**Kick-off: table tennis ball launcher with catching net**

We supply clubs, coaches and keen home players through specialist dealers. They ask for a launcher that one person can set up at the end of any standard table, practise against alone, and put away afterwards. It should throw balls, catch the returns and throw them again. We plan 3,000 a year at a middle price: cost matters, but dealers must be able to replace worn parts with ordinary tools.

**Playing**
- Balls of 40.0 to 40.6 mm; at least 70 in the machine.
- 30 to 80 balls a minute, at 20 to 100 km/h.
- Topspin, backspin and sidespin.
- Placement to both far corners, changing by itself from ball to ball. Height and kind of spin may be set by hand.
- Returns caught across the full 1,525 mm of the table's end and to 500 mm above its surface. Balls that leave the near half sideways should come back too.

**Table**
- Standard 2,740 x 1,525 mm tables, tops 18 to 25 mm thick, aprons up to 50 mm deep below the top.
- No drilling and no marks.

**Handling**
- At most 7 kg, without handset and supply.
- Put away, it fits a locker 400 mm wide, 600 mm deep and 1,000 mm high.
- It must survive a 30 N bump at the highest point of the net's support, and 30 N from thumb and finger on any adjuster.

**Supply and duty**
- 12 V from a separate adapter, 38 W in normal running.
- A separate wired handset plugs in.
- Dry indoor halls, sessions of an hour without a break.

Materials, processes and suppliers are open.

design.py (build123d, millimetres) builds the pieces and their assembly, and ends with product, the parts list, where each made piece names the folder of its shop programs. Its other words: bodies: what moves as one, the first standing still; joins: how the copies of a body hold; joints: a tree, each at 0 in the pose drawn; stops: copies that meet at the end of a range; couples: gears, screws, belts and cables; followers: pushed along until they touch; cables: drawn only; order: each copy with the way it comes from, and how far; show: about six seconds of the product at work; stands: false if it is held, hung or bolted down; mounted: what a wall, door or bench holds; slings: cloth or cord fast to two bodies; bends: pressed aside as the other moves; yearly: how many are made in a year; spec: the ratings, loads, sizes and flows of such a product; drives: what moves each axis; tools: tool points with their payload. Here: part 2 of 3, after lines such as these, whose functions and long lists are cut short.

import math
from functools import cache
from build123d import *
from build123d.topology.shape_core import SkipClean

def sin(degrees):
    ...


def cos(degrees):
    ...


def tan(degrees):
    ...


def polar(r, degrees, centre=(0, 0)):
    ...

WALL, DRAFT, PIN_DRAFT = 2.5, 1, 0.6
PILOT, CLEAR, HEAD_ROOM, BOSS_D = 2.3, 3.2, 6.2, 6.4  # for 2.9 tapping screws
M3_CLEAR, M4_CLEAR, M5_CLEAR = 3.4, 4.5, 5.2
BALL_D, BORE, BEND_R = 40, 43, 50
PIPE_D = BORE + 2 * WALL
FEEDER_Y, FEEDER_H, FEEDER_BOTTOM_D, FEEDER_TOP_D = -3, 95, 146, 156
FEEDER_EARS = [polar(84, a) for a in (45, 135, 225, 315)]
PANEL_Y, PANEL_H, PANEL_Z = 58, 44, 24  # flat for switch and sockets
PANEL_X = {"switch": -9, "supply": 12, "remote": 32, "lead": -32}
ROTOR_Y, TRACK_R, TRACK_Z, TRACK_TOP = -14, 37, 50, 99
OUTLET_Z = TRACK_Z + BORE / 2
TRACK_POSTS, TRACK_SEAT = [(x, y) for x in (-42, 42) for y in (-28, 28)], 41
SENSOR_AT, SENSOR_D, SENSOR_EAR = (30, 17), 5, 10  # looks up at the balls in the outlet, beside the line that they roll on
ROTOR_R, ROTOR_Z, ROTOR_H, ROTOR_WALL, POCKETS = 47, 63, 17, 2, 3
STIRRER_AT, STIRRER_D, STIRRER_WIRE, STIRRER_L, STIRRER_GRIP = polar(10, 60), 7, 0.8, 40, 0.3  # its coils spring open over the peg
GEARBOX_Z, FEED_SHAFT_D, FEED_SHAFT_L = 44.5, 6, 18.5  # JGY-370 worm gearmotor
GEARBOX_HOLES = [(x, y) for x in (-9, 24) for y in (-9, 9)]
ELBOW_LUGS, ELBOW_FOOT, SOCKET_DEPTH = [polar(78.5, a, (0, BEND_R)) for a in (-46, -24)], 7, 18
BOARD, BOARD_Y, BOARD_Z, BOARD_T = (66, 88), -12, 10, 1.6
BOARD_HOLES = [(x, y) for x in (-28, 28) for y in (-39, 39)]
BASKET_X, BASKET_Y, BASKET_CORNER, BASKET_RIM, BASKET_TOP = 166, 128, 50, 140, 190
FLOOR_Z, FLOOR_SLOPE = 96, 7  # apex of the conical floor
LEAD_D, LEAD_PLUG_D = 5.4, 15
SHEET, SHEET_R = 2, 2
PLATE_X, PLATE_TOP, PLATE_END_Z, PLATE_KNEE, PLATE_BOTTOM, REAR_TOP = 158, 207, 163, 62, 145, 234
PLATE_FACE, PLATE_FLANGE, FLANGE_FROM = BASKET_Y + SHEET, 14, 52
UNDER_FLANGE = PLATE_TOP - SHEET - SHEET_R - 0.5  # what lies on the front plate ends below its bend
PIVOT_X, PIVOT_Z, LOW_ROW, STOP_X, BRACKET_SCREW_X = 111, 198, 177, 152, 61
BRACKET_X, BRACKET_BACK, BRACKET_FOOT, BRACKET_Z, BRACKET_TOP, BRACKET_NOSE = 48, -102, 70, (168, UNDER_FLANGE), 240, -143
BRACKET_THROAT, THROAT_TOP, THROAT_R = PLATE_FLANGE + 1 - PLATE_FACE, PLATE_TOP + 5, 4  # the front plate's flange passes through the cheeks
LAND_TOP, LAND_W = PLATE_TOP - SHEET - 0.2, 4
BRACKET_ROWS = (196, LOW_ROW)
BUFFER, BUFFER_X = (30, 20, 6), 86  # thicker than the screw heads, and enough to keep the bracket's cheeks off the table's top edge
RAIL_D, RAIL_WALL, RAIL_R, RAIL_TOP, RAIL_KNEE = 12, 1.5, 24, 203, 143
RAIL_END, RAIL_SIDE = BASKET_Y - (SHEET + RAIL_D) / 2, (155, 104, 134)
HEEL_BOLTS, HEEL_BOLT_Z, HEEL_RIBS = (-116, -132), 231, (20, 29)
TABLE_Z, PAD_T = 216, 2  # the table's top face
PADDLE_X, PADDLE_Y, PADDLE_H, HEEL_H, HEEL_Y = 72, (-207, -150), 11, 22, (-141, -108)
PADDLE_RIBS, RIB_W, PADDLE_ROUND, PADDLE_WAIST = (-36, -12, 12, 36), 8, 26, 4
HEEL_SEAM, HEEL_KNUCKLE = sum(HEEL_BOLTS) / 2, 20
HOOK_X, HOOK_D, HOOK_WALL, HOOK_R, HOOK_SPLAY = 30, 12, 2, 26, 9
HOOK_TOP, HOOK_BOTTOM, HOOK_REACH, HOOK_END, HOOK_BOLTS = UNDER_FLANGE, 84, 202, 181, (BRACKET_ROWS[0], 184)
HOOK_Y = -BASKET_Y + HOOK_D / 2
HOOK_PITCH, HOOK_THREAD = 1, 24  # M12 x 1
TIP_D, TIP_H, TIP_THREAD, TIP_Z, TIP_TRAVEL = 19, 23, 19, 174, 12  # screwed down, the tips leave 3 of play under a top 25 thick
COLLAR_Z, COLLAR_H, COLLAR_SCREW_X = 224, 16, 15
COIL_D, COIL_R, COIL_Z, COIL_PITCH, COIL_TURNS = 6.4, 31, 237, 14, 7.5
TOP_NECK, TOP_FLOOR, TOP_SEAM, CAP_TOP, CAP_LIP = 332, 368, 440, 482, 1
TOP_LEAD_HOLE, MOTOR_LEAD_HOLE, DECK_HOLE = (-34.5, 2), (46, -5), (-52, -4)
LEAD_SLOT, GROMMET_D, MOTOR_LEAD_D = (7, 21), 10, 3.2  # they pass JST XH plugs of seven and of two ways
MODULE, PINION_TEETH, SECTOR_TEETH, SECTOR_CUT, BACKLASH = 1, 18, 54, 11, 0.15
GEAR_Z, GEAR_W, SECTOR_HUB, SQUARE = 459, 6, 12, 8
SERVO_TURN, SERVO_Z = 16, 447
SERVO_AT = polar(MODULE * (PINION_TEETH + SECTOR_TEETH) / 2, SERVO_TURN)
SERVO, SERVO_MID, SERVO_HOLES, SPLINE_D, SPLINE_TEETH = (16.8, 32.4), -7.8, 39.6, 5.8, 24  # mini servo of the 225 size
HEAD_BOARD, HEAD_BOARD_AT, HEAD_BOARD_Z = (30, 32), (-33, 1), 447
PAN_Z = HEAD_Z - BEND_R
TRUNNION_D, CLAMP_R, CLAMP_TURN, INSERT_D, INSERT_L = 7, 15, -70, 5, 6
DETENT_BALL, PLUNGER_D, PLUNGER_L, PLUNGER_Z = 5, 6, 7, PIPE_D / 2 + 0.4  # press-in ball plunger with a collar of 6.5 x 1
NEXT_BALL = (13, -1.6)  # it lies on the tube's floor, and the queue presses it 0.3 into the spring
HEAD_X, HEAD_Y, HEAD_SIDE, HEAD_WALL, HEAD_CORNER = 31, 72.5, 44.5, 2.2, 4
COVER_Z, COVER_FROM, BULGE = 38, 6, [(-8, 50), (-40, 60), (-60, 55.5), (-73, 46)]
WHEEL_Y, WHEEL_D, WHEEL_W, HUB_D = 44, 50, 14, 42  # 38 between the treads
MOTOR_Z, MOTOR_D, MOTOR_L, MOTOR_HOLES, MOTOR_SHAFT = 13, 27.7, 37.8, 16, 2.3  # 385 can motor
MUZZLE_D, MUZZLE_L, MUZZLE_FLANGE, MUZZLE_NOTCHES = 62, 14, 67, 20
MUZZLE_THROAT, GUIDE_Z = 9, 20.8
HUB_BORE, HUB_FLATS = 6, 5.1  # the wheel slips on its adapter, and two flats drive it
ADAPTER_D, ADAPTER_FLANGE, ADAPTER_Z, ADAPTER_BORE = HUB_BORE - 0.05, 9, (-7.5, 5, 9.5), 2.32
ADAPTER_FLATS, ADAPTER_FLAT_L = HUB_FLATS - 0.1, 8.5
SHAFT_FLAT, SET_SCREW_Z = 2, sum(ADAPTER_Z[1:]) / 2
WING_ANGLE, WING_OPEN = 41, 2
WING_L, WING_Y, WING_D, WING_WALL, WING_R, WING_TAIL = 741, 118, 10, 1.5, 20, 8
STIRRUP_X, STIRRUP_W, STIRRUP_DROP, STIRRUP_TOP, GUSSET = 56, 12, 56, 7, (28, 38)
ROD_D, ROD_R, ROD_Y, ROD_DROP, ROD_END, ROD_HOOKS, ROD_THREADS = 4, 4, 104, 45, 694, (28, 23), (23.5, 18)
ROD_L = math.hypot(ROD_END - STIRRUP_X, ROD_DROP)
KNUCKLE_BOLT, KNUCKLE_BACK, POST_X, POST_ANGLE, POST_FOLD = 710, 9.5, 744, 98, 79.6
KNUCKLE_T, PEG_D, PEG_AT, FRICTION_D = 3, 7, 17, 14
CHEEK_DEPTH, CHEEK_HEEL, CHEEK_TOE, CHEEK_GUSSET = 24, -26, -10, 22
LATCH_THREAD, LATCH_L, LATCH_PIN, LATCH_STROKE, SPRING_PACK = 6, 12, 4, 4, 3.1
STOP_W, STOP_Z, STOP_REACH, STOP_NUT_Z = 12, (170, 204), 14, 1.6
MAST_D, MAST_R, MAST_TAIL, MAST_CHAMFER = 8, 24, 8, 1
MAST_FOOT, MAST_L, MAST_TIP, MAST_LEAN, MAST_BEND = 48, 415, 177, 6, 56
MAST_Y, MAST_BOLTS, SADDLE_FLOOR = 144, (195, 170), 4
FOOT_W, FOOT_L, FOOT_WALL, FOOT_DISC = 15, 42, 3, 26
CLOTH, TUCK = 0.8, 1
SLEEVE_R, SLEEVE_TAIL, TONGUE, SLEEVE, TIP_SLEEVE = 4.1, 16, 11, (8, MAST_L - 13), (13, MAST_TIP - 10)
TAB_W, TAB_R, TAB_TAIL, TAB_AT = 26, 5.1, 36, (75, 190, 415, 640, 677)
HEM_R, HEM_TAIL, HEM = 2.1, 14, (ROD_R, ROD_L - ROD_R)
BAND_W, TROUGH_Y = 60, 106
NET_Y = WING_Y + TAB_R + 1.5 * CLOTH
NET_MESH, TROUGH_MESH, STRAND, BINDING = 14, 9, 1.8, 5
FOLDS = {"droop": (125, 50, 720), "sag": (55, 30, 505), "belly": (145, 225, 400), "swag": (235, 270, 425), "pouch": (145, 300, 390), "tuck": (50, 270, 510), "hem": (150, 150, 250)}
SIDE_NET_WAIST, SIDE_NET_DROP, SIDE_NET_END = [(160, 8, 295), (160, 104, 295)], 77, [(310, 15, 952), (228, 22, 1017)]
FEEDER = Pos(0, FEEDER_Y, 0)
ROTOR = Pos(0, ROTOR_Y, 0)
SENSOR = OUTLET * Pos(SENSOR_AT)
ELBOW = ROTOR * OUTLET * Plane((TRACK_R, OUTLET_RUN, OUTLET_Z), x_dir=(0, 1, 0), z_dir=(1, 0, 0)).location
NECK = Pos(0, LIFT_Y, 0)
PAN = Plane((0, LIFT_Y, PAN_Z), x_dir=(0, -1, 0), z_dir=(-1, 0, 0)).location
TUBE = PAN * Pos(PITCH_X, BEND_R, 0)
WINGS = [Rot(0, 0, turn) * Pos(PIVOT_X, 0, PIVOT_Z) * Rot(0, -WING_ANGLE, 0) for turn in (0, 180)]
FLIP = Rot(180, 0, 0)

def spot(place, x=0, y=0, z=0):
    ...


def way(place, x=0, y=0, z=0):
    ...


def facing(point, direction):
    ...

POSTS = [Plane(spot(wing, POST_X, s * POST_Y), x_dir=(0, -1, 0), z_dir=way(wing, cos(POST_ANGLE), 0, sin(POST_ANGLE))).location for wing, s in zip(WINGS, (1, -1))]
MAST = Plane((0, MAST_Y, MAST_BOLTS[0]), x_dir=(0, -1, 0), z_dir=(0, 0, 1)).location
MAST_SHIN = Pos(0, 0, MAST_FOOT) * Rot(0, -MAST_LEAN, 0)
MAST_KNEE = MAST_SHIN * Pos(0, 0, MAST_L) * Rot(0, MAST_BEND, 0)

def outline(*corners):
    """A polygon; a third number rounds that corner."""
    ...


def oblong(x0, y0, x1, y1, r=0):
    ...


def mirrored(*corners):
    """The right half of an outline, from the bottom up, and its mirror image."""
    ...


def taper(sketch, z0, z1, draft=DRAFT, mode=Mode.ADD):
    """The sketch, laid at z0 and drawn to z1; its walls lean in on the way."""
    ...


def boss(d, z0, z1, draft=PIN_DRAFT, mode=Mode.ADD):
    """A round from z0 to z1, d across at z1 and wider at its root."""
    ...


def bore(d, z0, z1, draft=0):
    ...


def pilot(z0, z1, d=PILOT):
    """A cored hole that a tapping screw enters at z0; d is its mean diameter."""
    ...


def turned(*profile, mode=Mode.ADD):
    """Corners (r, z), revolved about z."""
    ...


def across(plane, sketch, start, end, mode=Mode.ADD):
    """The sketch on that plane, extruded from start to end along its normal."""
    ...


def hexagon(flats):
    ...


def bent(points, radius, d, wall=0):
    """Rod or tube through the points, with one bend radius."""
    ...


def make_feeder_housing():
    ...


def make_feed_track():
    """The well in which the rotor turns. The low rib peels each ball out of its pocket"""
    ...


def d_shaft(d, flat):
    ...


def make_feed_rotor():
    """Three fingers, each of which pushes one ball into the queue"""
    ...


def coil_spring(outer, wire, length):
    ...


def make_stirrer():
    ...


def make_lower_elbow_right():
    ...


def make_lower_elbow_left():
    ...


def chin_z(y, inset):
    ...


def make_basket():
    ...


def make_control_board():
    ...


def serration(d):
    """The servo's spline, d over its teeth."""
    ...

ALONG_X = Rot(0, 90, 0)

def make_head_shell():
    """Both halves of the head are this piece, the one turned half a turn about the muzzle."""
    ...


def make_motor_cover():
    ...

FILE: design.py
def make_muzzle_ring():
    """z = 0 is the head's front face."""
    r, inner, back = MUZZLE_D / 2, BORE / 2 + 0.3, -HEAD_WALL - 0.7
    with BuildPart() as part:
        turned((inner, -MUZZLE_THROAT), (inner + 1.9, -MUZZLE_THROAT), (inner + 2.4, MUZZLE_L - 3.5), (r - 4.6, MUZZLE_L - 3.5), (r - 2.6, 0), (r - 2.5, back - 2), (MUZZLE_FLANGE / 2, back - 2),
               (MUZZLE_FLANGE / 2, back), (r, back), (r - 0.1, 3), (r - 2, MUZZLE_L, 1), (inner + 1.2, MUZZLE_L, 1))
        with PolarLocations(r + 0.3, MUZZLE_NOTCHES):
            bore(4.4, MUZZLE_L + 1, 5, 8)
        with PolarLocations(0, 2):
            taper(oblong(r + 0.6, -1.3, r + 4, 1.3), back - 2, back, 0, Mode.SUBTRACT)
    return part.part


def make_wheel_hub():
    """Its one screw clamps it to the adapter's flange, so that it goes on and comes off with no load on the motor"""
    r, h, (start, end, _) = HUB_D / 2, WHEEL_W / 2, ADAPTER_Z
    hole, flat = HUB_BORE / 2, HUB_FLATS / 2
    with BuildPart() as part:
        turned((hole + 0.075, start - 0.1), (5, start - 0.1), (5.15, -1), (r - 2.1, -1), (r - 1.95, -h), (r - 0.1, -h), (r - 0.02, 0), (r - 0.1, h), (r - 1.95, h), (r - 2.1, 1),
               (5.15, 1), (5, end), (hole + 0.45, end), (hole + 0.045, end - 0.4), (hole, 0))
        with PolarLocations(0, 2):  # flats, each with a lead-in
            across(Plane.XZ, outline((flat + 0.075, start - 0.1), (flat + 1, start - 0.1), (flat + 1, 1), (flat, 0)), -2, 2)
    return part.part


def make_wheel_tread():
    """Bonded on the hub"""
    h = WHEEL_W / 2
    with BuildPart() as part:
        turned((HUB_D / 2, -h), (WHEEL_D / 2, -h, 1.5), (WHEEL_D / 2, h, 1.5), (HUB_D / 2, h))
    return part.part


def make_shaft_adapter():
    """Slips on the motor shaft, 1 clear of the bearing, and is set on its flat with an M2.5 screw; two flats drive the hub; tapped M3"""
    r, (start, shoulder, end) = ADAPTER_D / 2, ADAPTER_Z
    with BuildPart() as part:
        turned((0, start), (r - 0.4, start), (r, start + 0.4), (r, shoulder), (ADAPTER_FLANGE / 2, shoulder), (ADAPTER_FLANGE / 2, end), (0, end))
        with PolarLocations(0, 2):
            taper(oblong(ADAPTER_FLATS / 2, -r, ADAPTER_D, r), start, start + ADAPTER_FLAT_L, 0, Mode.SUBTRACT)
        bore(ADAPTER_BORE, start, end)
        bore(2.5, start, start + 7)
        bore(3, start, start + 5.5)
        bore(ADAPTER_BORE, end, end - 0.3, 45)
        with Locations(Pos(0, 0, SET_SCREW_Z) * ALONG_X):
            bore(2.5, 0, ADAPTER_FLANGE)
    return part.part


# ---------------------------------------------------------------- Hinge plates and table mount
STOP_END = PIVOT_X - WING_D / 2  # an upright wing meets the end of the top flange


def plate_corners(top):
    """The right half of a hinge plate's face, up to its flange."""
    shoulder = [(PLATE_X, PLATE_TOP, 3)] + ([(PLATE_X - 15, PLATE_TOP), (PIVOT_X + 12, top, 5)] if top > PLATE_TOP else [])
    return [(PLATE_KNEE, PLATE_BOTTOM), (PLATE_X, PLATE_END_Z, 4), *shoulder]


def plate_holes(front):
    holes = [(PIVOT_X, PIVOT_Z, M5_CLEAR), (PIVOT_X, LOW_ROW, M4_CLEAR), (STOP_X, PIVOT_Z, M3_CLEAR), (STOP_X, LOW_ROW, 3.8), *[(BRACKET_SCREW_X, z, M4_CLEAR) for z in BRACKET_ROWS]]
    if front:
        holes += [(HOOK_X, z, M4_CLEAR) for z in HOOK_BOLTS]
    else:
        holes += [(COLLAR_SCREW_X, COLLAR_Z, CLEAR)]
    return [(s * x, z, d) for x, z, d in holes for s in (-1, 1)] + [(0, z, M4_CLEAR) for z in MAST_BOLTS if not front]


def flange_spans(front):
    """The front plate's flange runs on under the table plate, and carries the hooks' moment across to the rails"""
    return [(-STOP_END, STOP_END)] if front else [(-STOP_END, -FLANGE_FROM), (FLANGE_FROM, STOP_END)]


def plate_face(top, front):
    root = top - SHEET - SHEET_R
    with BuildSketch() as sketch:
        add(mirrored(*plate_corners(top)))
        for start, end in flange_spans(front):
            add(oblong(start - SHEET, root, end + SHEET, top + 1), mode=Mode.SUBTRACT)
            for x in (start - SHEET, end):  # bend reliefs
                add(oblong(x, root - 1, x + SHEET, top), mode=Mode.SUBTRACT)
        for x, z, d in plate_holes(front):
            with Locations((x, z)):
                Circle(d / 2, mode=Mode.SUBTRACT)
    return sketch.sketch


def hinge_plate(top, front):
    """Its outer face lies in z = 0; the top flanges point inward, to -z."""
    outer = SHEET + SHEET_R
    flange = outline((top - outer, 0), (top, 0, outer - 0.01), (top, -PLATE_FLANGE), (top - SHEET, -PLATE_FLANGE), (top - SHEET, -SHEET, SHEET_R - 0.01), (top - outer, -SHEET))
    with BuildPart() as part:
        across(Plane.XY, plate_face(top, front), 0, -SHEET)
        for start, end in flange_spans(front):
            across(Plane.YZ, flange, start, end)
    return part.part


def make_front_plate():
    return hinge_plate(PLATE_TOP, True)


def make_rear_plate():
    return hinge_plate(REAR_TOP, False)


RAIL_HALF = [(BRACKET_SCREW_X, RAIL_END, RAIL_TOP), (BRACKET_SCREW_X, RAIL_END, RAIL_KNEE), RAIL_SIDE]
RAIL_PATH = [(x, -y, z) for x, y, z in RAIL_HALF] + RAIL_HALF[::-1]


def make_side_rail():
    """Two of them carry the rear plate, with column and net, from the table mount. They run inside the basket's rim, under the open troughs"""
    with BuildPart() as part:
        add(bent(RAIL_PATH, RAIL_R, RAIL_D, RAIL_WALL))
        with Locations(*[facing((BRACKET_SCREW_X, s * RAIL_END, z), (0, 1, 0)) for s in (-1, 1) for z in BRACKET_ROWS]):
            bore(4.2, -RAIL_D, RAIL_D)
    return part.part


def cheek_outline():
    edge = SHEET + SHEET_R - BASKET_Y
    return outline((edge, THROAT_TOP), (BRACKET_NOSE, TABLE_Z + 4, 4), (BRACKET_NOSE, BRACKET_TOP, 6), (edge, BRACKET_TOP))


def cheek_throat():
    """The front plate's flange is laid on a land in it, which sets the plate's height for bolting."""
    edge, floor = SHEET + SHEET_R - BASKET_Y, UNDER_FLANGE
    land = (edge, floor), (edge + 1, LAND_TOP), (edge + LAND_W - 1, LAND_TOP), (edge + LAND_W, floor)
    return outline((-PLATE_FACE, floor), *land, (BRACKET_THROAT, floor, THROAT_R), (BRACKET_THROAT, THROAT_TOP, THROAT_R), (-PLATE_FACE, THROAT_TOP))


def make_mount_bracket():
    """A top hat behind the front plate; its cheeks carry the table plate."""
    x, outer, low, high = BRACKET_X, SHEET + SHEET_R, *BRACKET_Z
    back, front = BRACKET_BACK, -BASKET_Y
    hat = mirrored((x - SHEET, back - SHEET, SHEET_R), (x - SHEET, front, outer), (BRACKET_FOOT, front), (BRACKET_FOOT, front + SHEET), (x, front + SHEET, SHEET_R), (x, back, outer))
    with BuildPart() as part:
        taper(hat, low, BRACKET_TOP, 0)
        across(Plane.YZ, oblong(front - 1, high, front + outer, BRACKET_TOP + 1), -80, 80, Mode.SUBTRACT)
        for s in (-1, 1):
            across(Plane.YZ, cheek_outline(), s * (x - SHEET), s * x)
        across(Plane.YZ, cheek_throat(), -80, 80, Mode.SUBTRACT)
        with Locations(*[facing((0, y, HEEL_BOLT_Z), (1, 0, 0)) for y in HEEL_BOLTS]):
            bore(4.2, -x, x)
        with Locations(*[facing((s * BRACKET_SCREW_X, front, z), (0, 1, 0)) for s in (-1, 1) for z in BRACKET_ROWS]):
            bore(M4_CLEAR, 0, SHEET)
    return part.part


HEEL_X = BRACKET_X - SHEET - 0.05


def paddle_corners(inset):
    """Round ends, and a slightly hollow front edge."""
    x, front, rear, r = PADDLE_X - inset, PADDLE_Y[0] - 1 + inset, PADDLE_Y[1] - inset, PADDLE_ROUND - inset
    return [(x, front, r), (x, rear, r), (-x, rear, r), (-x, front, r), (0, front + PADDLE_WAIST, 300)]


def paddle_plan(inset):
    return outline(*paddle_corners(inset))


def paddle_ribs(inset):
    """Wedges, wide and high at the heel, that run out to a point; they are cored from below."""
    deck, half, point = TABLE_Z + PAD_T + PADDLE_H - 1, RIB_W / 2 - inset, PADDLE_Y[0] + 10 + 12 * inset
    with BuildPart() as part:
        with Locations(*[(x, 0) for x in PADDLE_RIBS]):
            taper(mirrored((0.5, point), (half, HEEL_Y[0] - 2), (half, HEEL_Y[0] + 1 + 2 * inset)), deck - 2 * inset, deck + HEEL_H - PADDLE_H, 1)
        slope = outline((PADDLE_Y[0] + 8, deck - 5), (HEEL_Y[0] + 6, deck - 5), (HEEL_Y[0] + 6, deck + 10.5 - inset), (HEEL_Y[0], deck + 10.5 - inset), (PADDLE_Y[0] + 8, deck + 0.7 - inset))
        across(Plane.YZ, slope, -50, 50, Mode.INTERSECT)
    return part.part


def table_plate_body(inset):
    z, x = TABLE_Z + PAD_T, HEEL_X - inset
    with BuildPart() as part:
        taper(paddle_plan(inset), z, z + PADDLE_H - inset, 3)
        fillet(part.edges().group_by(Axis.Z)[-1], 4 - inset)
        with BuildPart():
            taper(oblong(-x, PADDLE_Y[1] - 20, x, HEEL_Y[1] - inset), z, z + HEEL_H - inset, PIN_DRAFT)
            step = outline((-220, z + PADDLE_H - inset), (HEEL_Y[0] + inset, z + PADDLE_H - inset), (HEEL_Y[0] + inset + 0.5, z + HEEL_H + 1), (-220, z + HEEL_H + 1))
            across(Plane.YZ, step, -60, 60, Mode.SUBTRACT)
    return part.part


def heel_holes(start, end):
    with BuildPart() as part:
        with Locations(*[facing((0, y, HEEL_BOLT_Z), (1, 0, 0)) for y in HEEL_BOLTS]):
            boss(4.2, start, end, 0)
    return part.part


def make_table_plate():
    z, deck = TABLE_Z + PAD_T, TABLE_Z + PAD_T + PADDLE_H
    with BuildPart() as part:
        add(table_plate_body(0))
        add(paddle_ribs(0))
        add([table_plate_body(3), paddle_ribs(2.2)], mode=Mode.SUBTRACT)
        taper(oblong(-HEEL_X, HEEL_SEAM - 1, HEEL_X, HEEL_SEAM + 1), z + HEEL_H, z + HEEL_H - 0.8, 20, Mode.SUBTRACT)  # the heel's seams
        with Locations((-HEEL_KNUCKLE, 0), (HEEL_KNUCKLE, 0)):
            taper(oblong(-1, HEEL_SEAM, 1, HEEL_Y[1]), z + HEEL_H, z + HEEL_H - 0.8, 20, Mode.SUBTRACT)
        with Locations(*[(s * x, 0) for s in (-1, 1) for x in HEEL_RIBS]):  # they bear and guide the through-bolts
            taper(oblong(-1.25, HEEL_Y[0] + 2, 1.25, HEEL_Y[1] - 2), z + HEEL_H - 2, deck - 3, PIN_DRAFT)
        with BuildPart():  # ribs that back the pad
            with Locations(*[(x, 0) for x in (-24, 0, 24)]):
                taper(oblong(-1.1, PADDLE_Y[0], 1.1, HEEL_Y[0] + 2), deck, z)
            taper(oblong(-PADDLE_X, sum(PADDLE_Y) / 2 - 1.1, PADDLE_X, sum(PADDLE_Y) / 2 + 1.1), deck, z)
            add(table_plate_body(1.5), mode=Mode.INTERSECT)
        add([heel_holes(s * (HEEL_RIBS[0] - 2), s * (HEEL_X + 1)) for s in (-1, 1)], mode=Mode.SUBTRACT)
    return part.part


def make_plate_pad():
    with BuildPart() as part:
        extrude(paddle_plan(0.5), PAD_T)
    return part.part


def hook(side):
    """Its upright stands on z; the arm is splayed outward."""
    reach = polar(HOOK_REACH, -90 + side * HOOK_SPLAY)
    with BuildPart() as part:
        add(bent([(0, 0, HOOK_TOP), (0, 0, HOOK_BOTTOM), (*reach, HOOK_BOTTOM), (*reach, HOOK_END)], HOOK_R, HOOK_D, HOOK_WALL))
        with Locations(*[facing((0, 0, z), (0, 1, 0)) for z in HOOK_BOLTS]):
            bore(4.2, -HOOK_D, HOOK_D)
    return part.part


def make_hook_right():
    return hook(1)


def make_hook_left():
    return hook(-1)


def make_hook_tip():
    """Screws up against the table's underside, M12 x 1."""
    r, core = TIP_D / 2, HOOK_D - HOOK_PITCH
    with BuildPart() as part:
        turned((0, 0), (r - 2, 0), (r, 9), (r, TIP_H), (0, TIP_H))
        bore(core, 0, TIP_THREAD + 2)
        bore(HOOK_D, 0, TIP_THREAD)
    return part.part


# ---------------------------------------------------------------- Wings and net
def make_wing_stop():
    """The open wing rests on its ledge. z = 0 lies on the hinge plate"""
    half, (low, high) = STOP_W / 2, STOP_Z
    ledge = PIVOT_Z + (STOP_X - half - PIVOT_X) * tan(WING_OPEN) - WING_D / 2 / cos(WING_OPEN) + (BASKET_Y - WING_Y) * tan(PIN_DRAFT)
    with BuildPart() as part:
        taper(oblong(-half, low, half, high, 2), 0, WALL)
        taper(oblong(-half, ledge - 3.2, half, ledge, 1.2), 0, STOP_REACH, PIN_DRAFT)
        taper(oblong(-1.5, LOW_ROW + 2, 1.5, ledge - 2), 0, STOP_REACH, PIN_DRAFT)
        with Locations((0, PIVOT_Z)):
            boss(9.6, 0, 4.6)
            taper(hexagon(5.7), 4.6, STOP_NUT_Z, PIN_DRAFT, Mode.SUBTRACT)
            bore(M3_CLEAR, 0, STOP_NUT_Z)
        with Locations((0, LOW_ROW)):
            boss(7.5, 0, STOP_REACH)
            pilot(STOP_REACH, 0, 2.8)
    return part.part


WING_HOLES = [(0, M5_CLEAR), (STIRRUP_X, 4.2), (ROD_END, 4.2)]


def make_wing_frame():
    with BuildPart() as part:
        add(bent([(-WING_TAIL, -WING_Y, 0), (WING_L, -WING_Y, 0), (WING_L, WING_Y, 0), (-WING_TAIL, WING_Y, 0)], WING_R, WING_D, WING_WALL))
        for x, d, y in [(x, d, y) for x, d in WING_HOLES for y in (-WING_Y, WING_Y)] + [(KNUCKLE_BOLT, 4.2, WING_Y)]:
            with Locations(facing((x, y, 0), (0, 1, 0))):
                bore(d, -WING_D, WING_D)
    return part.part


STIRRUP_Y = WING_Y - WING_D / 2


def stirrup_gusset():
    """On each leg, toward the pivot."""
    (reach, drop), edge = GUSSET, -STIRRUP_W / 2
    return outline((edge, STIRRUP_TOP), (edge - reach, STIRRUP_TOP - 3, 2), (edge - reach, -3, 2), (edge, -drop))


def make_stirrup():
    """Holds the trough's inner end below the frame, so that the balls roll into the basket."""
    y, low = STIRRUP_Y, -STIRRUP_DROP
    with BuildPart() as part:
        section = mirrored((y, low, SHEET + SHEET_R), (y, STIRRUP_TOP), (y - SHEET, STIRRUP_TOP), (y - SHEET, low + SHEET, SHEET_R))
        across(Plane.YZ, section, -STIRRUP_W / 2, STIRRUP_W / 2)
        for s in (-1, 1):
            across(Plane.XZ, stirrup_gusset(), s * (y - SHEET), s * y)
        with Locations(*[facing((0, 0, z), (0, 1, 0)) for z in (0, -ROD_DROP)]):
            bore(4.2, -y, y)
    return part.part


def make_trough_rod():
    """Both hooked ends are threaded M4."""
    return bent([(0, ROD_HOOKS[0], 0), (0, 0, 0), (ROD_L, 0, 0), (ROD_L, ROD_HOOKS[1], 0)], ROD_R, ROD_D)


def beside_foot(d, side):
    """Where a pin of that diameter touches the upright post's foot: on its outer (1) or its inner (-1) side."""
    return polar(side * ((FOOT_W + d) / 2 + 0.06), POST_ANGLE - 90, polar(PEG_AT, POST_ANGLE))


LATCH_AT = beside_foot(LATCH_PIN + 0.2, -1)
LATCH_HOLES, LATCH_SEAT = [(LATCH_AT[0], s * LATCH_AT[1]) for s in (-1, 1)], KNUCKLE_BACK - LATCH_L - 0.4


def make_knuckle(latch_hole=LATCH_THREAD, draft=0):
    """Sits astride the rear leg and carries the corner post, whose foot stands between a peg and the latch's pin. It serves either wing."""
    back, front, bolt = KNUCKLE_BACK, KNUCKLE_BACK - KNUCKLE_T, KNUCKLE_BOLT - POST_X
    peg, nose = beside_foot(PEG_D, 1), FOOT_DISC / 2 + 1
    cheek, end = WING_D / 2 + 2.8, nose - 4
    with BuildPart() as part:
        taper(outline((bolt - 9, -8.5, 2), (bolt + 12, -8.5, 5), (-18, -23, 6), (nose, -23, 5), (nose, 23, 5), (-18, 23, 6), (bolt + 12, 8.5, 5), (bolt - 9, 8.5, 2)), back, front)
        with BuildPart():  # two cheeks and an end wall cap the frame's corner, so that its cross bar holds the post against the side net's pull
            for s in (-1, 1):
                taper(oblong(bolt - 8, s * (WING_D / 2 - 0.05), end, s * cheek), front, -CHEEK_DEPTH, PIN_DRAFT)
            taper(oblong(end - KNUCKLE_T, -CHEEK_GUSSET, end, CHEEK_GUSSET), front, -CHEEK_DEPTH, PIN_DRAFT)
            across(Plane.XZ, outline((bolt - 9, -3), (CHEEK_HEEL, -3), (CHEEK_TOE, -CHEEK_DEPTH), (bolt - 9, -CHEEK_DEPTH)), -cheek, cheek, Mode.SUBTRACT)
            across(Plane.YZ, mirrored((cheek, -CHEEK_DEPTH), (CHEEK_GUSSET, front - 1), (CHEEK_GUSSET, front)), bolt - 9, nose, Mode.INTERSECT)
        for x, y in LATCH_HOLES:  # webs tie the latch's bosses to the cheeks
            taper(oblong(x - KNUCKLE_T / 2, math.copysign(cheek - 1, y), x + KNUCKLE_T / 2, y), front, LATCH_SEAT + 1, PIN_DRAFT)
        with Locations(*LATCH_HOLES):
            boss(2 * LATCH_THREAD, front, LATCH_SEAT)
            bore(latch_hole, LATCH_SEAT, back, draft)
        for s in (-1, 1):
            with Locations((peg[0], s * peg[1])):
                boss(PEG_D, back, back + 6)
                pilot(back + 6, back, 2.6)
        with Locations((bolt, 0)):
            boss(12, front, WING_D / 2)
            turned((0, 0), (2.1, 0), (2.1, back - 2.5), (4.6, back), (0, back), mode=Mode.SUBTRACT)
        boss(12, front, front - 3)
        taper(hexagon(7.2), front - 3, front, 0, Mode.SUBTRACT)
        bore(4.2, 0, back)
    return part.part


def make_net_rod():
    """The two corner posts and the middle mast. It stands on z, leans back, and has its tip bent toward x. Its only hole lies at the socket's bottom, where it hardly bends."""
    with BuildPart() as part:
        add(bent([(0, 0, -MAST_TAIL), spot(MAST_SHIN), spot(MAST_KNEE), spot(MAST_KNEE, z=MAST_TIP)], MAST_R, MAST_D))
        chamfer([face.outer_wire().edge() for face in part.faces().filter_by(GeomType.PLANE)], MAST_CHAMFER)
        with Locations(facing((0, 0, 0), (1, 0, 0))):
            bore(4.2, -MAST_D, MAST_D)
    return part.part


def rod_seat(axis, beyond=0):
    """The bore that a net rod stands in: along y, that far above z = 0, with a lead-in."""
    r, end = MAST_D / 2 + 0.08, FOOT_L + beyond
    with BuildPart() as part:
        with Locations(facing((0, 0, axis), (0, 1, 0))):
            turned((0, -MAST_TAIL), (r, -MAST_TAIL), (r + 0.1, FOOT_L - 1.2), (r + 0.8, FOOT_L - 0.5), (r + 0.8, end), (0, end))
    return part.part


def rod_socket(axis, start):
    """A bar from y = start to the socket's mouth, with a flat seat for the rod's bolt."""
    top = axis + FOOT_W / 2
    with BuildPart() as part:
        taper(oblong(-FOOT_W / 2, start, FOOT_W / 2, FOOT_L), 0, top - 0.5)
        fillet(part.edges().group_by(Axis.Z)[-1].filter_by(Axis.Y), 6)
        boss(10, axis, top)
    return part.part


def make_post_foot():
    """Takes the corner post's bending off its bolt hole; its disc is the hinge's friction face. z = 0 lies on the knuckle"""
    with BuildPart() as part:
        add(rod_socket(FOOT_W / 2, -MAST_TAIL - FOOT_WALL))
        boss(FOOT_DISC, 0, FOOT_WALL, DRAFT)
        add(rod_seat(FOOT_W / 2), mode=Mode.SUBTRACT)
        bore(4.2, 0, FOOT_W)
    return part.part


def make_mast_saddle():
    """The mast's socket. z = 0 lies on the rear plate, y = 0 on the upper bolt"""
    axis, tail, side = MAST_Y - PLATE_FACE, MAST_BOLTS[1] - MAST_BOLTS[0], FOOT_W / 2 - FOOT_WALL
    top, under, end = axis + FOOT_W / 2, axis - MAST_D / 2 - FOOT_WALL, -MAST_TAIL - FOOT_WALL
    with BuildPart() as part:
        add(rod_socket(axis, tail - 7))
        for low, high, depth in ((tail + 6.5, end, axis + 2), (end - 2, -4.4, under), (4.4, FOOT_L - FOOT_WALL, under)):
            taper(oblong(-side, low, side, high, 1), 0, depth, mode=Mode.SUBTRACT)
        add(rod_seat(axis), mode=Mode.SUBTRACT)
        bore(4.2, 0, axis, PIN_DRAFT)
        bore(4.2, top, axis, PIN_DRAFT)
        with Locations((0, tail)):
            bore(8.2, top, SADDLE_FLOOR, PIN_DRAFT)
            bore(4.2, 0, SADDLE_FLOOR)
    return part.part


def loop_neck(r):
    """The angle at which tape that was wrapped round r turns back, to lie on its own tail."""
    reach = r + CLOTH + TUCK
    return math.degrees(math.atan2(TUCK, reach) + math.acos((r - CLOTH - TUCK) / math.hypot(reach, TUCK)))


def loop_outline(r, tail, layer):
    """Round the inside (0) or the outside (CLOTH) of a loop."""
    neck = loop_neck(r)
    with BuildSketch() as sketch:
        with BuildLine():
            wrap = JernArc((r + layer, 0), (0, -1), r + layer, neck - 360)
            tuck = Line(wrap @ 1, wrap @ 1 + (wrap % 1) * TUCK)
            back = JernArc(tuck @ 1, tuck % 1, TUCK + CLOTH - layer, 180 - neck)
            Polyline(back @ 1, *([(r - layer, tail), (r + layer, tail)] if layer else []), wrap @ 0)
        make_face()
    return sketch.sketch


def cloth_loop(r, tail, length, tongue=0):
    """A closed loop of tape round z. Both its ends lie along y, one on the other for 10 or more; the netting is sewn on their +x side, which may run on past a bend."""
    with BuildPart() as part:
        with BuildSketch():
            add(loop_outline(r, tail, CLOTH))
            add(loop_outline(r, tail, 0), mode=Mode.SUBTRACT)
        extrude(amount=length / 2, both=True)
        across(Plane.YZ, oblong(r + 1, -length / 2 - tongue, tail, length / 2 + tongue), r, r + CLOTH)
    return part.part


def make_rod_sleeve():
    return cloth_loop(SLEEVE_R, SLEEVE_TAIL, SLEEVE[1] - SLEEVE[0], TONGUE)


def make_tip_sleeve():
    return cloth_loop(SLEEVE_R, SLEEVE_TAIL, TIP_SLEEVE[1] - TIP_SLEEVE[0], TONGUE)


def make_net_tab():
    """Its ends close on each other with hook-and-loop, so that the net comes off the wing"""
    return cloth_loop(TAB_R, TAB_TAIL, TAB_W)


def make_trough_hem():
    return cloth_loop(HEM_R, HEM_TAIL, HEM[1] - HEM[0])


def make_trough_band():
    with BuildPart() as part:
        extrude(oblong(0, -TROUGH_Y, BAND_W, TROUGH_Y, 2), CLOTH)
    return part.part


def netting(corners, mesh, bound=()):
    """A flat stretch of diamond netting; the edges in bound, counted from the first corner, carry a binding."""
    corners = [Vector(c) for c in corners]
    plane = Plane(corners[0], x_dir=corners[1] - corners[0], z_dir=(corners[1] - corners[0]).cross(corners[2] - corners[0]))
    flat = [complex(*tuple(plane.to_local_coords(c))[:2]) for c in corners]
    edges = [(a, (b - a) / abs(b - a), BINDING if k in bound else STRAND / 2 + 0.6) for k, (a, b) in enumerate(zip(flat, flat[1:] + flat[:1]))]
    count, turn, holes = int(max(map(abs, flat)) / mesh) + 1, complex(cos(45), sin(45)), []
    for i in range(-count, count):
        for j in range(-count, count):
            cell = [(complex(i, j) * mesh + corner * (mesh - STRAND)) * turn for corner in (0, 1, 1 + 1j, 1j)]
            for start, heading, border in edges:
                depth, kept = [((p - start) / heading).imag - border for p in cell], []
                for p, q, a, b in zip(cell, cell[1:] + cell[:1], depth, depth[1:] + depth[:1]):
                    kept += [p] * (a > 0) + ([p + (q - p) * a / (a - b)] if a * b < 0 else [])
                cell = kept
            cell = [p for p, q in zip(cell, cell[1:] + cell[:1]) if abs(p - q) > 0.5]
            if len(cell) > 2 and sum((p.conjugate() * q).imag for p, q in zip(cell, cell[1:] + cell[:1])) > 16:
                holes.append(Wire.make_polygon([(p.real, p.imag) for p in reversed(cell)]))
    face = Face(Wire.make_polygon([(p.real, p.imag) for p in flat]), holes)
    return plane.offset(-CLOTH / 2) * Solid.extrude(face, (0, 0, CLOTH))


def trough_netting():
    return Solid(netting([(HEM[0], -TROUGH_Y, 0), (HEM[1], -TROUGH_Y, 0), (HEM[1], TROUGH_Y, 0), (HEM[0], TROUGH_Y, 0)], TROUGH_MESH, (1, 3)).wrapped)


def sewn(*stretches):
    panels = [netting(corners, NET_MESH, bound) for corners, bound in stretches]
    with SkipClean():
        return panels[0].fuse(*panels[1:])


def on_sleeve(place, y, z, layers=1.5):
    return spot(place, SLEEVE_R + layers * CLOTH, y, z)


def border_corners(place, start, end):
    return [on_sleeve(place, y, z) for y, z in ((-5, start), (-5, end), (-SLEEVE_TAIL, end), (-SLEEVE_TAIL, start))]


LEG_BORDER = [spot(WINGS[0], x, NET_Y, z) for x, z in ((TAB_AT[0] - TAB_W / 2, 9), (ROD_END - 4, 9), (ROD_END - 4, TAB_TAIL + 1), (TAB_AT[0] - TAB_W / 2, TAB_TAIL + 1))]
POST_BORDER, TIP_BORDER = border_corners(POSTS[0] * MAST_SHIN, 8, MAST_L - 2), border_corners(POSTS[0] * MAST_KNEE, 2, MAST_TIP - 3)


def net_border():
    """The net's reinforced edge along the right wing's rear leg and up its post."""
    return sewn((LEG_BORDER, (0, 3)), ((LEG_BORDER[1], POST_BORDER[0], POST_BORDER[3]), (0,)), ((LEG_BORDER[1], POST_BORDER[3], LEG_BORDER[2]), ()), (POST_BORDER, (0, 2)), (TIP_BORDER, (0, 2)))

def back_net():
    """Its right half. With the wing open, every run of it from the mast to the wing or the post has cloth to spare: 168 for 157 along the hem, 762 for 743 at the knees."""
    (end, root), (knee, foot), tip, mast = LEG_BORDER[2:], POST_BORDER[2:], TIP_BORDER[2], MAST * MAST_SHIN
    seam_foot, seam_knee, mast_knee, mast_foot = [on_sleeve(mast, y, z) for y, z in ((0, 12), (0, MAST_L - 12), (SLEEVE_TAIL + 1, MAST_L - 12), (SLEEVE_TAIL + 1, 12))]
    mast_tip = on_sleeve(MAST * MAST_KNEE, 0, MAST_TIP - 3, 1)
    droop, sag, belly, swag, pouch, tuck, hem = FOLDS.values()
    plain = [(root, end, knee), (end, foot, knee), (root, knee, swag), (knee, belly, swag), (swag, belly, pouch), (root, swag, pouch), (mast_foot, pouch, tuck), (pouch, belly, tuck),
             (mast_foot, tuck, mast_knee), (knee, droop, belly), (belly, sag, tuck), (tuck, sag, mast_knee), (seam_knee, mast_tip, mast_knee)]
    bound = [(seam_foot, seam_knee, mast_knee, mast_foot), (hem, root, pouch), (mast_foot, hem, pouch), (tip, droop, knee), (droop, sag, belly), (sag, mast_tip, mast_knee)]
    return [(corners, ()) for corners in plain] + [(corners, (0,)) for corners in bound]


def side_net():
    """It is 1520 long, and with its elastic loop reaches the table's net post, 1650 away."""
    knee, tip, cuff = POST_BORDER[2], TIP_BORDER[2], on_sleeve(POSTS[0] * MAST_SHIN, -SLEEVE_TAIL, 12, 3)
    (hang, back), (top_end, low_end), drop, ply = map(Vector, SIDE_NET_WAIST), SIDE_NET_END, Vector(0, 0, -SIDE_NET_DROP), Vector(-8, 0, 0)
    run = [Vector(), drop, drop + ply, ply]
    return [((cuff, tip, knee), ()), ((cuff, hang, tip), (1,)), ((cuff, back, hang), (0,)), *[((hang + a, back + a, back + b, hang + b), ()) for a, b in zip(run, run[1:])],
            ((back + ply, low_end, hang + ply), (0,)), ((low_end, top_end, hang + ply), (0, 1))]


def net_half():
    return sewn(*back_net(), *side_net())


# ---------------------------------------------------------------- Bought parts
def cross_recess(d, top):
    for turn in (0, 90):
        with Locations(Rot(0, 0, turn)):
            taper(oblong(-d / 2, -d / 9, d / 2, d / 9), top, top - d / 2.5, 0, Mode.SUBTRACT)


@cache
def tapping_screw(d, length):
    r, head, high = d / 2, 0.95 * d, 0.83 * d
    with BuildPart() as part:
        turned((0, -length), (0.1 * d, -length), (r, 0.8 * d - length), (r, 0), (head, 0), (head, high, 0.35 * d), (0, high))
        cross_recess(d, high)
    return part.part


@cache
def screw(kind, d, length):
    """ISO 7045 pan, ISO 7380 button, ISO 10642 countersunk or ISO 4017 hexagon."""
    r, tip = d / 2, [(0, -length), (0.38 * d, -length), (d / 2, 0.12 * d - length)]
    with BuildPart() as part:
        if kind == "pan":
            head, high = {2.5: (2.5, 2.1), 3: (2.8, 2.4), 4: (4, 3.1)}[d]
            turned(*tip, (r, 0), (head, 0), (head, high, 0.4 * d), (0, high))
            cross_recess(d, high)
        elif kind == "button":
            turned(*tip, (r, 0), (0.95 * d, 0), (0.95 * d, 0.1 * d), (0.62 * d, 0.55 * d, 0.4 * d), (0, 0.55 * d))
            taper(hexagon(0.6 * d), 0.55 * d, 0.2 * d, 0, Mode.SUBTRACT)
        elif kind == "countersunk":
            turned(*tip, (r, -0.62 * d), (1.12 * d, 0), (0, 0))
            taper(hexagon(0.65 * d), 0, -0.44 * d, 0, Mode.SUBTRACT)
        else:
            turned(*tip, (r, 0), (0, 0))
            taper(hexagon(1.75 * d), 0, 0.7 * d, 0)
    return part.part


@cache
def threaded_rod(d, length):
    with BuildPart() as part:
        boss(d, 0, -length, 0)
    return part.part


def set_screw(d, length):
    with BuildPart() as part:
        turned((0, -length), (0.38 * d, -length), (d / 2, 0.12 * d - length), (d / 2, 0), (0, 0))
        taper(hexagon(d / 2), 0, -0.45 * d, 0, Mode.SUBTRACT)
    return part.part


@cache
def nut(d, flats, high, collar=0):
    with BuildPart() as part:
        taper(hexagon(flats), 0, high, 0)
        if collar:
            boss(0.8 * flats, high, high + collar, 18)
        bore(d, 0, high + collar)
    return part.part


@cache
def washer(hole, outside, thick):
    return coil_spring(outside, (outside - hole) / 2, thick)


def insert():
    with BuildPart() as part:
        boss(INSERT_D, 0, -INSERT_L, 0)
        bore(4, 0, -INSERT_L)
    return part.part


def foot():
    with BuildPart() as part:
        turned((0, -3), (7.55, -3), (9, 0), (0, 0))
    return part.part


@cache
def end_buffer():
    """Stuck on the front plate; z = 0 is its adhesive face."""
    w, h, thick = BUFFER
    with BuildPart() as part:
        taper(oblong(-w / 2, -h / 2, w / 2, h / 2, 2), 0, thick, 0)
    return part.part


def saddle_washer():
    """Lies in the gap between hinge plate and wing tube, which runs along x."""
    gap = BASKET_Y - WING_Y - WING_D / 2
    with BuildPart() as part:
        boss(FRICTION_D, 0, gap + 2.5, 0)
        bore(5.3, 0, gap + 2.5)
        with Locations(facing((0, 0, gap + WING_D / 2), (1, 0, 0))):
            bore(WING_D, -FRICTION_D, FRICTION_D)
    return part.part


def spring_pack():
    """Four disc springs, nested in pairs that stand rim to rim, as fitted."""
    h = SPRING_PACK
    with BuildPart() as part:
        turned((2.6, 0), (4, 0), (7.5, 0.1), (7.5, h / 2 - 0.2), (7.3, h / 2), (7.5, h / 2 + 0.2), (7.5, h - 0.1), (4, h), (2.6, h))
    return part.part


def latch_body():
    """z = 0 is its shoulder."""
    with BuildPart() as part:
        boss(LATCH_THREAD, 0, LATCH_L, 0)
        taper(hexagon(8), 0, -4, 0)
        boss(7, -4, -9, 0)
        bore(LATCH_PIN + 0.06, LATCH_L, LATCH_L / 2 - LATCH_STROKE)
        bore(2.56, -9, LATCH_L)
    return part.part


def latch_pin():
    r, tip = LATCH_PIN / 2, LATCH_L + LATCH_STROKE
    with BuildPart() as part:
        turned((0, -14), (2.5, -14), (2.5, -9), (1.25, -9), (1.25, LATCH_L / 2), (r, LATCH_L / 2), (r, tip - 0.4), (r - 0.4, tip), (0, tip))
        with Locations(facing((0, 0, -19), (0, 1, 0))):
            Torus(7, 0.7)
    return part.part


def ball_plunger():
    """z = 0 is the face of its collar."""
    r, ball = PLUNGER_D / 2, DETENT_BALL / 2
    with BuildPart() as part:
        turned((ball - 0.15, 0), (r + 0.25, 0), (r + 0.25, 1), (r, 1), (r, PLUNGER_L - 0.4), (r - 0.3, PLUNGER_L), (0, PLUNGER_L),
               (0, PLUNGER_L - 0.5), (ball + 0.02, PLUNGER_L - 0.5), (ball + 0.02, 0.4))
    return part.part


def grommet():
    """Slit, so that it goes on a lead which has its plug."""
    r, bore_r = GROMMET_D / 2, MOTOR_LEAD_D / 2
    with BuildPart() as part:
        turned((bore_r, -1.5), (r + 1.2, -1.5), (r + 1.2, 0), (r, 0), (r, WALL), (r + 0.8, WALL), (r - 0.5, WALL + 1.5), (bore_r, WALL + 1.5))
    return part.part


def ball_sensor():
    ear = TRACK_SEAT - WALL
    with BuildPart() as part:
        taper(oblong(-SENSOR_EAR - 3.5, -3.5, 4, 3.5, 2), ear, TRACK_SEAT, 0)
        taper(oblong(-4, -3.5, 4, 3.5, 2), ear, TRACK_Z - WALL - 0.2, 0)
        boss(SENSOR_D, ear, TRACK_Z - 0.5, 0)
        with Locations((-SENSOR_EAR, 0)):
            bore(CLEAR, ear, TRACK_SEAT)
    return part.part


def throw_motor():
    with BuildPart() as part:
        turned((0, -2.5), (5, -2.5), (5, 0), (MOTOR_D / 2, 0, 0.8), (MOTOR_D / 2, MOTOR_L, 0.8), (4.5, MOTOR_L), (4.5, MOTOR_L + 2.5), (0, MOTOR_L + 2.5))
        with GridLocations(20, 0, 2, 1):  # solder tags
            taper(oblong(-0.25, -1.4, 0.25, 1.4), MOTOR_L, MOTOR_L + 3.5, 0)
        with GridLocations(MOTOR_HOLES, 0, 2, 1):
            bore(2.5, 0, 4.5)
        bore(MOTOR_SHAFT + 0.06, -2.5, MOTOR_L + 0.1)
    return part.part


def throw_shaft():
    with BuildPart() as part:
        boss(MOTOR_SHAFT, -3, MOTOR_L, 0)
        taper(d_shaft(MOTOR_SHAFT, SHAFT_FLAT), -3, -MOTOR_Z, 0)
    return part.part


def feed_motor():
    with BuildPart() as part:
        taper(oblong(-15, -16, 31, 16, 2), 0, -21.5, 0)
        with Locations(facing((31, 0, -11.5), (1, 0, 0))):
            turned((0, 0), (12.2, 0), (12.2, 30.8, 0.8), (3.2, 30.8), (3.2, 32), (0, 32))
            with GridLocations(17, 0, 2, 1):
                taper(oblong(-0.25, -1, 0.25, 1), 30.8, 33.8, 0)
        with Locations(*GEARBOX_HOLES):
            bore(3, 0, -6)
        bore(FEED_SHAFT_D + 0.06, 0, -18.1)
    return part.part


def feed_shaft():
    with BuildPart() as part:
        boss(FEED_SHAFT_D, -18, FEED_SHAFT_L - 14, 0)
        taper(d_shaft(FEED_SHAFT_D, 5.5), FEED_SHAFT_L - 14, FEED_SHAFT_L, 0)
        bore(3, FEED_SHAFT_L, FEED_SHAFT_L - 8)
    return part.part


SERVO_TOP, SPLINE_TOP = 10, GEAR_Z - 0.75 + 3 - SERVO_Z


def servo():
    """z = 0 is the underside of its flange."""
    w, l = SERVO
    with BuildPart() as part:
        with Locations((0, SERVO_MID)):
            taper(oblong(-w / 2, -l / 2, w / 2, l / 2, 1), SERVO_TOP - 31, SERVO_TOP, 0)
            taper(oblong(-w / 2, -22.2, w / 2, 22.2, 1), 0, 2.4, 0)
            with GridLocations(0, SERVO_HOLES, 1, 2):
                bore(2.4, 0, 2.4)
        bore(SPLINE_D + 0.06, SERVO_TOP, SERVO_TOP - 8.1)
    return part.part


def servo_output():
    with BuildPart() as part:
        boss(SPLINE_D, SERVO_TOP - 8, SERVO_TOP + 1, 0)
        taper(serration(SPLINE_D), SERVO_TOP + 1, SPLINE_TOP, 0)
        bore(2.5, SPLINE_TOP, SPLINE_TOP - 6)
    return part.part


def rocker_switch():
    with BuildPart() as part:
        taper(oblong(-9.5, -6.35, 9.5, 6.35), 0, -11, 0)
        taper(oblong(-10.5, -7.5, 10.5, 7.5), 0, 2, 0)
        across(Plane.XZ, outline((-8.3, 2), (8.3, 2), (8.3, 5.1), (-8.3, 3)), -5, 5)
        with GridLocations(7, 0, 2, 1):
            taper(oblong(-0.4, -2.4, 0.4, 2.4), -11, -17.1, 0)
    return part.part


def power_socket():
    with BuildPart() as part:
        turned((0, -13), (3.25, -13), (3.25, -8), (4, -8), (4, 0), (5, 0), (5, 2), (2.85, 2), (2.85, -7), (1, -7), (1, 0.5), (0, 0.5))
    return part.part


def gx12_pins(count):
    return [polar(2.6, k * 360 / min(count, 6)) for k in range(min(count, 6))] + [(0, 0)] * (count > 6)


def gx12_socket(pins):
    with BuildPart() as part:
        turned((0, -12), (4.5, -12), (4.5, -8), (6, -8), (6, 0), (7.5, 0), (7.5, 1.5), (6, 1.5), (6, 6.5), (4.8, 6.5), (4.8, -2), (0, -2))
        with Locations(*gx12_pins(pins)):
            boss(1, -2, 4, 0)
    return part.part


def lead_plug():
    r = LEAD_PLUG_D / 2
    with BuildPart() as part:
        turned((0, -1), (4.7, -1), (4.7, 6.5), (6, 6.5), (6, 2), (r, 2), (r, 11), (5.5, 11), (5.5, 26), (4.5, 27), (4.5, 32), (LEAD_D / 2, 32), (LEAD_D / 2, 27), (0, 27))
        with Locations(*gx12_pins(7)):
            bore(1, -1, 4.5)
    return part.part


def lead_sleeve():
    """Covers the lead to the head where it is wound round the lift tube; it is drawn on before the lead gets its plugs."""
    with BuildPart() as part:
        with BuildLine():
            path = Helix(COIL_PITCH, COIL_PITCH * COIL_TURNS, COIL_R)
        with BuildSketch(Plane(path @ 0, z_dir=path % 0)):
            Circle(COIL_D / 2)
            Circle(COIL_D / 2 - 0.4, mode=Mode.SUBTRACT)
        sweep(path=path, is_frenet=True)
    return part.part


TIE_Z, TIE_LEAD_X = PAN_Z - 1.5, -34


def cable_tie():
    """Holds the coil's upper end to the neck."""
    r = PIPE_D / 2 + 3 + WALL + 0.1
    with BuildPart() as part:
        with BuildSketch():
            for grow, mode in ((1.2, Mode.ADD), (0, Mode.SUBTRACT)):
                Circle(r + grow, mode=mode)
                with Locations((TIE_LEAD_X + 4, 0)):
                    SlotOverall(8 + LEAD_D + 2 * grow, LEAD_D + 2 * grow, mode=mode)
            with Locations(Rot(0, 0, 150)):
                with Locations((r + 3.2, 0)):
                    Rectangle(5, 6)
                with Locations((r + 18, 0)):
                    Rectangle(30, 1.2)
        extrude(amount=3.6)
    return part.part


def lead_stop(d):
    """A small cable tie, drawn tight round a lead behind its hole, so that a pull doesn't reach the solder or the plug"""
    with BuildPart() as part:
        boss(d + 2, 0, 2.5, 0)
        taper(oblong(-2, 0, 2, d / 2 + 4.5), 0, 2.5, 0)
        bore(d, 0, 2.5)
    return part.part


# Where the balls lie: the heap in the basket, and the queue from the lower elbow to the discharge tube
HEAP = [(-89, -83), (-31, -81), (26, -81), (83, -83), (-60, -41), (112, -41), (-89, 1), (83, 1), (-118, 43), (-60, 43), (55, 43), (112, 43), (73, 92),
        (127, 81), (-82, 79), (26, 17), (54, -49), (-31, 16), (84, 65), (120, 0), (57, 89), (125, 78), (-12, -48), (41, 52), (-51, 70), (39, -20), (76, 23),
        (124, -78), (-85, 48), (121, 29), (-7, -11), (-77, 95), (-8, 30), (86, -27), (-65, 12), (-95, -30), (-128, -53), (-128, -7), (-128, 82), (-128, -8),
        (-124, -48), (-128, 82), (-125, 27), (-127, 76), (-100, -16), (-53, -41), (-31, -65), (90, 64), (128, -36), (-32, -80), (69, -41), (-65, 82), (23, 40),
        (55, 95), (-103, 46), (-86, 9), (-25, 34), (63, 57), (103, 25), (94, -17), (62, 13), (-69, -37), (3, 9), (39, 21), (-27, -29), (-83, -74), (34, -32),
        (-45, 55)]


def heap():
    balls = []
    for x, y in HEAP:
        near = [(z, d) for a, b, z in balls if (d := math.hypot(x - a, y - b)) < BALL_D]
        on_floor = FLOOR_Z + math.hypot(x, y - ROTOR_Y) * tan(FLOOR_SLOPE) + BALL_D / 2 / cos(FLOOR_SLOPE)
        balls.append((x, y, max([on_floor, chin_z(y, WALL + BALL_D / 2)] + [z + math.sqrt(BALL_D**2 - d**2) for z, d in near])))
    return balls


def queue():
    with BuildLine() as path:
        Line(spot(TUBE), spot(PAN, BEND_R, BEND_R))
        TangentArc(spot(PAN, BEND_R, BEND_R), spot(PAN), tangent=way(PAN, -1))
        Line(spot(PAN), spot(ELBOW, BEND_R, BEND_R))
        TangentArc(spot(ELBOW, BEND_R, BEND_R), spot(ELBOW), tangent=(0, 0, -1))
    balls = [spot(TUBE, *NEXT_BALL)]
    for edge in path.line.edges():
        for point in edge.positions([k / 4000 for k in range(4001)]):
            if (point - balls[-1]).length >= BALL_D + 2 * (len(balls) == 1):  # room for the pitch joint's kink
                balls.append(point)
    return balls


# ---------------------------------------------------------------- Assembly
SIDES = (1, -1)


def on_plate(side, x, z, depth=0, inward=False):
    """A place on the rear (1) or front (-1) hinge plate, depth behind its outer face."""
    return facing((x, side * (PLATE_FACE - depth), z), (0, -side if inward else side, 0))


def upright(side, x=0, depth=0, inward=False):
    """The same, with y up."""
    normal = -side if inward else side
    return Plane((x, side * (PLATE_FACE - depth), 0), x_dir=(-normal, 0, 0), z_dir=(0, normal, 0)).location


def on_leg(wing, x, y, z=0, inward=False):
    return wing * facing((x, y, z), (0, -y if inward else y, 0))


CORNERS = [(side, s) for s in SIDES for side in SIDES]
LEGS = [(wing, s) for wing in WINGS for s in SIDES]
KNUCKLES = [wing * Plane((POST_X, s * WING_Y, 0), x_dir=(1, 0, 0), z_dir=(0, s, 0)).location for wing, s in zip(WINGS, SIDES)]
ROD_NUTS = [(STIRRUP_X, STIRRUP_Y - SHEET - 2, -ROD_DROP), (STIRRUP_X, STIRRUP_Y, -ROD_DROP), (ROD_END, STIRRUP_Y - 2, 0), (ROD_END, STIRRUP_Y + WING_D, 0)]
RODS = [*POSTS, MAST]
SLEEVE_TURNS = [FLIP, Pos(), Pos()]
PANEL = {name: FEEDER * Pos(x, PANEL_Y + PANEL_Z * tan(DRAFT), PANEL_Z) * Rot(-90 - DRAFT, 0, 0) for name, x in PANEL_X.items()}
LATCHES = [place * Pos(LATCH_AT[0], -s * LATCH_AT[1], LATCH_SEAT) for place, s in zip(KNUCKLES, SIDES)]
GROMMETS = [NECK * Pos(s * MOTOR_LEAD_HOLE[0], MOTOR_LEAD_HOLE[1], TOP_FLOOR) for s in (-1, 1)]
HOOK_TIPS = [Pos(*polar(HOOK_REACH, -90 + s * HOOK_SPLAY, (s * HOOK_X, HOOK_Y)), TIP_Z) for s in SIDES]
COIL = NECK * Pos(0, 0, COIL_Z) * Rot(0, 0, -90)
SERVO_PLACE = NECK * Pos(*SERVO_AT, SERVO_Z)
PINION_TURN = Rot(0, 0, SERVO_TURN + 180 / PINION_TEETH)
PINION = NECK * Pos(*SERVO_AT, GEAR_Z - 0.75) * PINION_TURN
CONTROL_BOARD = FEEDER * Pos(0, BOARD_Y, BOARD_Z)
HEAD_BOARD_PLACE = NECK * Pos(*HEAD_BOARD_AT, HEAD_BOARD_Z)
EAR_INSIDE, BAY_INSIDE = SHEET + WALL + 0.19, SHEET + HOOK_D + WALL + 0.08
ON_PLASTIC = [*[on_plate(side, s * PIVOT_X, LOW_ROW, EAR_INSIDE, True) for side, s in CORNERS], *[on_plate(-1, s * HOOK_X, HOOK_BOLTS[1], BAY_INSIDE, True) for s in SIDES]]
PIVOT_INSIDE, WASHER = PLATE_FACE - 2 * WING_Y + BASKET_Y, Pos(0, 0, 0.8)
PIVOT_FACES = [wing * Plane((0, s * y, 0), x_dir=(1, 0, 0), z_dir=(0, s * (WING_Y - y), 0)).location for wing, s in LEGS for y in (BASKET_Y, 2 * WING_Y - BASKET_Y)]
CORE_Z = COVER_Z + 2.7

if __name__ == "__main__":
    shell, cover, hub, tread, adapter = make_head_shell(), make_motor_cover(), make_wheel_hub(), make_wheel_tread(), make_shaft_adapter()
    frame, stirrup, rod, knuckle, stop = make_wing_frame(), make_stirrup(), make_trough_rod(), make_knuckle(), make_wing_stop()
    net_rod, sleeve, tip_sleeve, tab, hem, band = make_net_rod(), make_rod_sleeve(), make_tip_sleeve(), make_net_tab(), make_trough_hem(), make_trough_band()
    motor, shaft, trough, tip, pad, plunger = throw_motor(), throw_shaft(), trough_netting(), make_hook_tip(), foot(), ball_plunger()
    post_foot, friction, core_stop, rail, pack = make_post_foot(), saddle_washer(), lead_stop(MOTOR_LEAD_D), make_side_rail(), spring_pack()
    latch, pin, bush, grub = latch_body(), latch_pin(), grommet(), set_screw(2.5, 3)
    ball, detent, border, net = Sphere(BALL_D / 2), Sphere(DETENT_BALL / 2), net_border(), net_half()
    short, usual, long = tapping_screw(2.9, 6.5), tapping_screw(2.9, 9.5), tapping_screw(2.9, 13)
    m4_nut, thin_nut, m4_washer = nut(4, 7, 3.2, 1.8), nut(4, 7, 2), washer(4.3, 9, 0.8)
    m4x12, m4x20, m4x25 = screw("button", 4, 12), screw("button", 4, 20), screw("button", 4, 25)
    assembly = Compound(children=[
        make_basket(),  # Basket-1
        FEEDER * make_feeder_housing(),  # Feeder housing-1
        *[FEEDER * Pos(*p, FEEDER_H - WALL) * FLIP * usual for p in FEEDER_EARS],  # Feeder screw
        ROTOR * make_feed_track(),  # Feed track-1
        *[ROTOR * Pos(*p, TRACK_SEAT - WALL) * FLIP * usual for p in TRACK_POSTS],  # Track screw
        ROTOR * Pos(0, 0, GEARBOX_Z) * feed_motor(),  # Feed motor-1
        ROTOR * Pos(0, 0, GEARBOX_Z) * feed_shaft(),  # Feed motor shaft-1
        *[ROTOR * Pos(*p, TRACK_Z) * screw("countersunk", 3, 10) for p in GEARBOX_HOLES],  # Feed motor screw
        ROTOR * SENSOR * ball_sensor(),  # Ball sensor-1
        ROTOR * SENSOR * Pos(-SENSOR_EAR, 0, TRACK_SEAT - WALL) * FLIP * usual,  # Sensor screw-1
        ROTOR * make_feed_rotor(),  # Feed rotor-1
        ROTOR * Pos(0, 0, GEARBOX_Z + FEED_SHAFT_L + WALL) * screw("pan", 3, 8),  # Rotor screw-1
        ROTOR * Pos(*STIRRER_AT, ROTOR_Z + ROTOR_H) * make_stirrer(),  # Stirrer-1
        ELBOW * make_lower_elbow_right(),  # Lower elbow right-1
        ELBOW * make_lower_elbow_left(),  # Lower elbow left-1
        *[ELBOW * Pos(*p, WALL) * usual for p in ELBOW_LUGS],  # Elbow screw
        ELBOW * facing((-ELBOW_FOOT, TRACK_SEAT - WALL - OUTLET_Z, 0), (0, -1, 0)) * usual,  # Elbow screw-3
        CONTROL_BOARD * make_control_board(),  # Control board-1
        *[CONTROL_BOARD * Pos(*p, BOARD_T) * usual for p in BOARD_HOLES],  # Board screw
        PANEL["switch"] * rocker_switch(),  # Power switch-1
        PANEL["supply"] * power_socket(),  # Power socket-1
        PANEL["supply"] * Pos(0, 0, -WALL) * FLIP * nut(8, 11, 2),  # Power socket nut-1
        PANEL["remote"] * gx12_socket(5),  # Remote socket-1
        PANEL["remote"] * Pos(0, 0, -WALL) * FLIP * nut(12, 15, 2.5),  # Remote socket nut-1
        PANEL["lead"] * gx12_socket(7),  # Lead socket-1
        PANEL["lead"] * Pos(0, 0, -WALL) * FLIP * nut(12, 15, 2.5),  # Lead socket nut-1
        PANEL["lead"] * lead_plug(),  # Lead plug-1
        upright(-1) * make_front_plate(),  # Front plate-1
        upright(1) * make_rear_plate(),  # Rear plate-1
        *[upright(-1, s * BUFFER_X) * Pos(0, UNDER_FLANGE - BUFFER[1] / 2) * end_buffer() for s in SIDES],  # End buffer
        *[on_plate(side, s * PIVOT_X, LOW_ROW) * m4x12 for side, s in CORNERS],  # Plate bolt
        *[place * m4_washer for place in ON_PLASTIC],  # Frame washer
        *[place * WASHER * m4_nut for place in ON_PLASTIC],  # Frame nut
        *[upright(side, s * STOP_X, SHEET, True) * stop for side, s in CORNERS],  # Wing stop
        *[on_plate(side, s * STOP_X, LOW_ROW) * tapping_screw(3.5, 13) for side, s in CORNERS],  # Stop screw
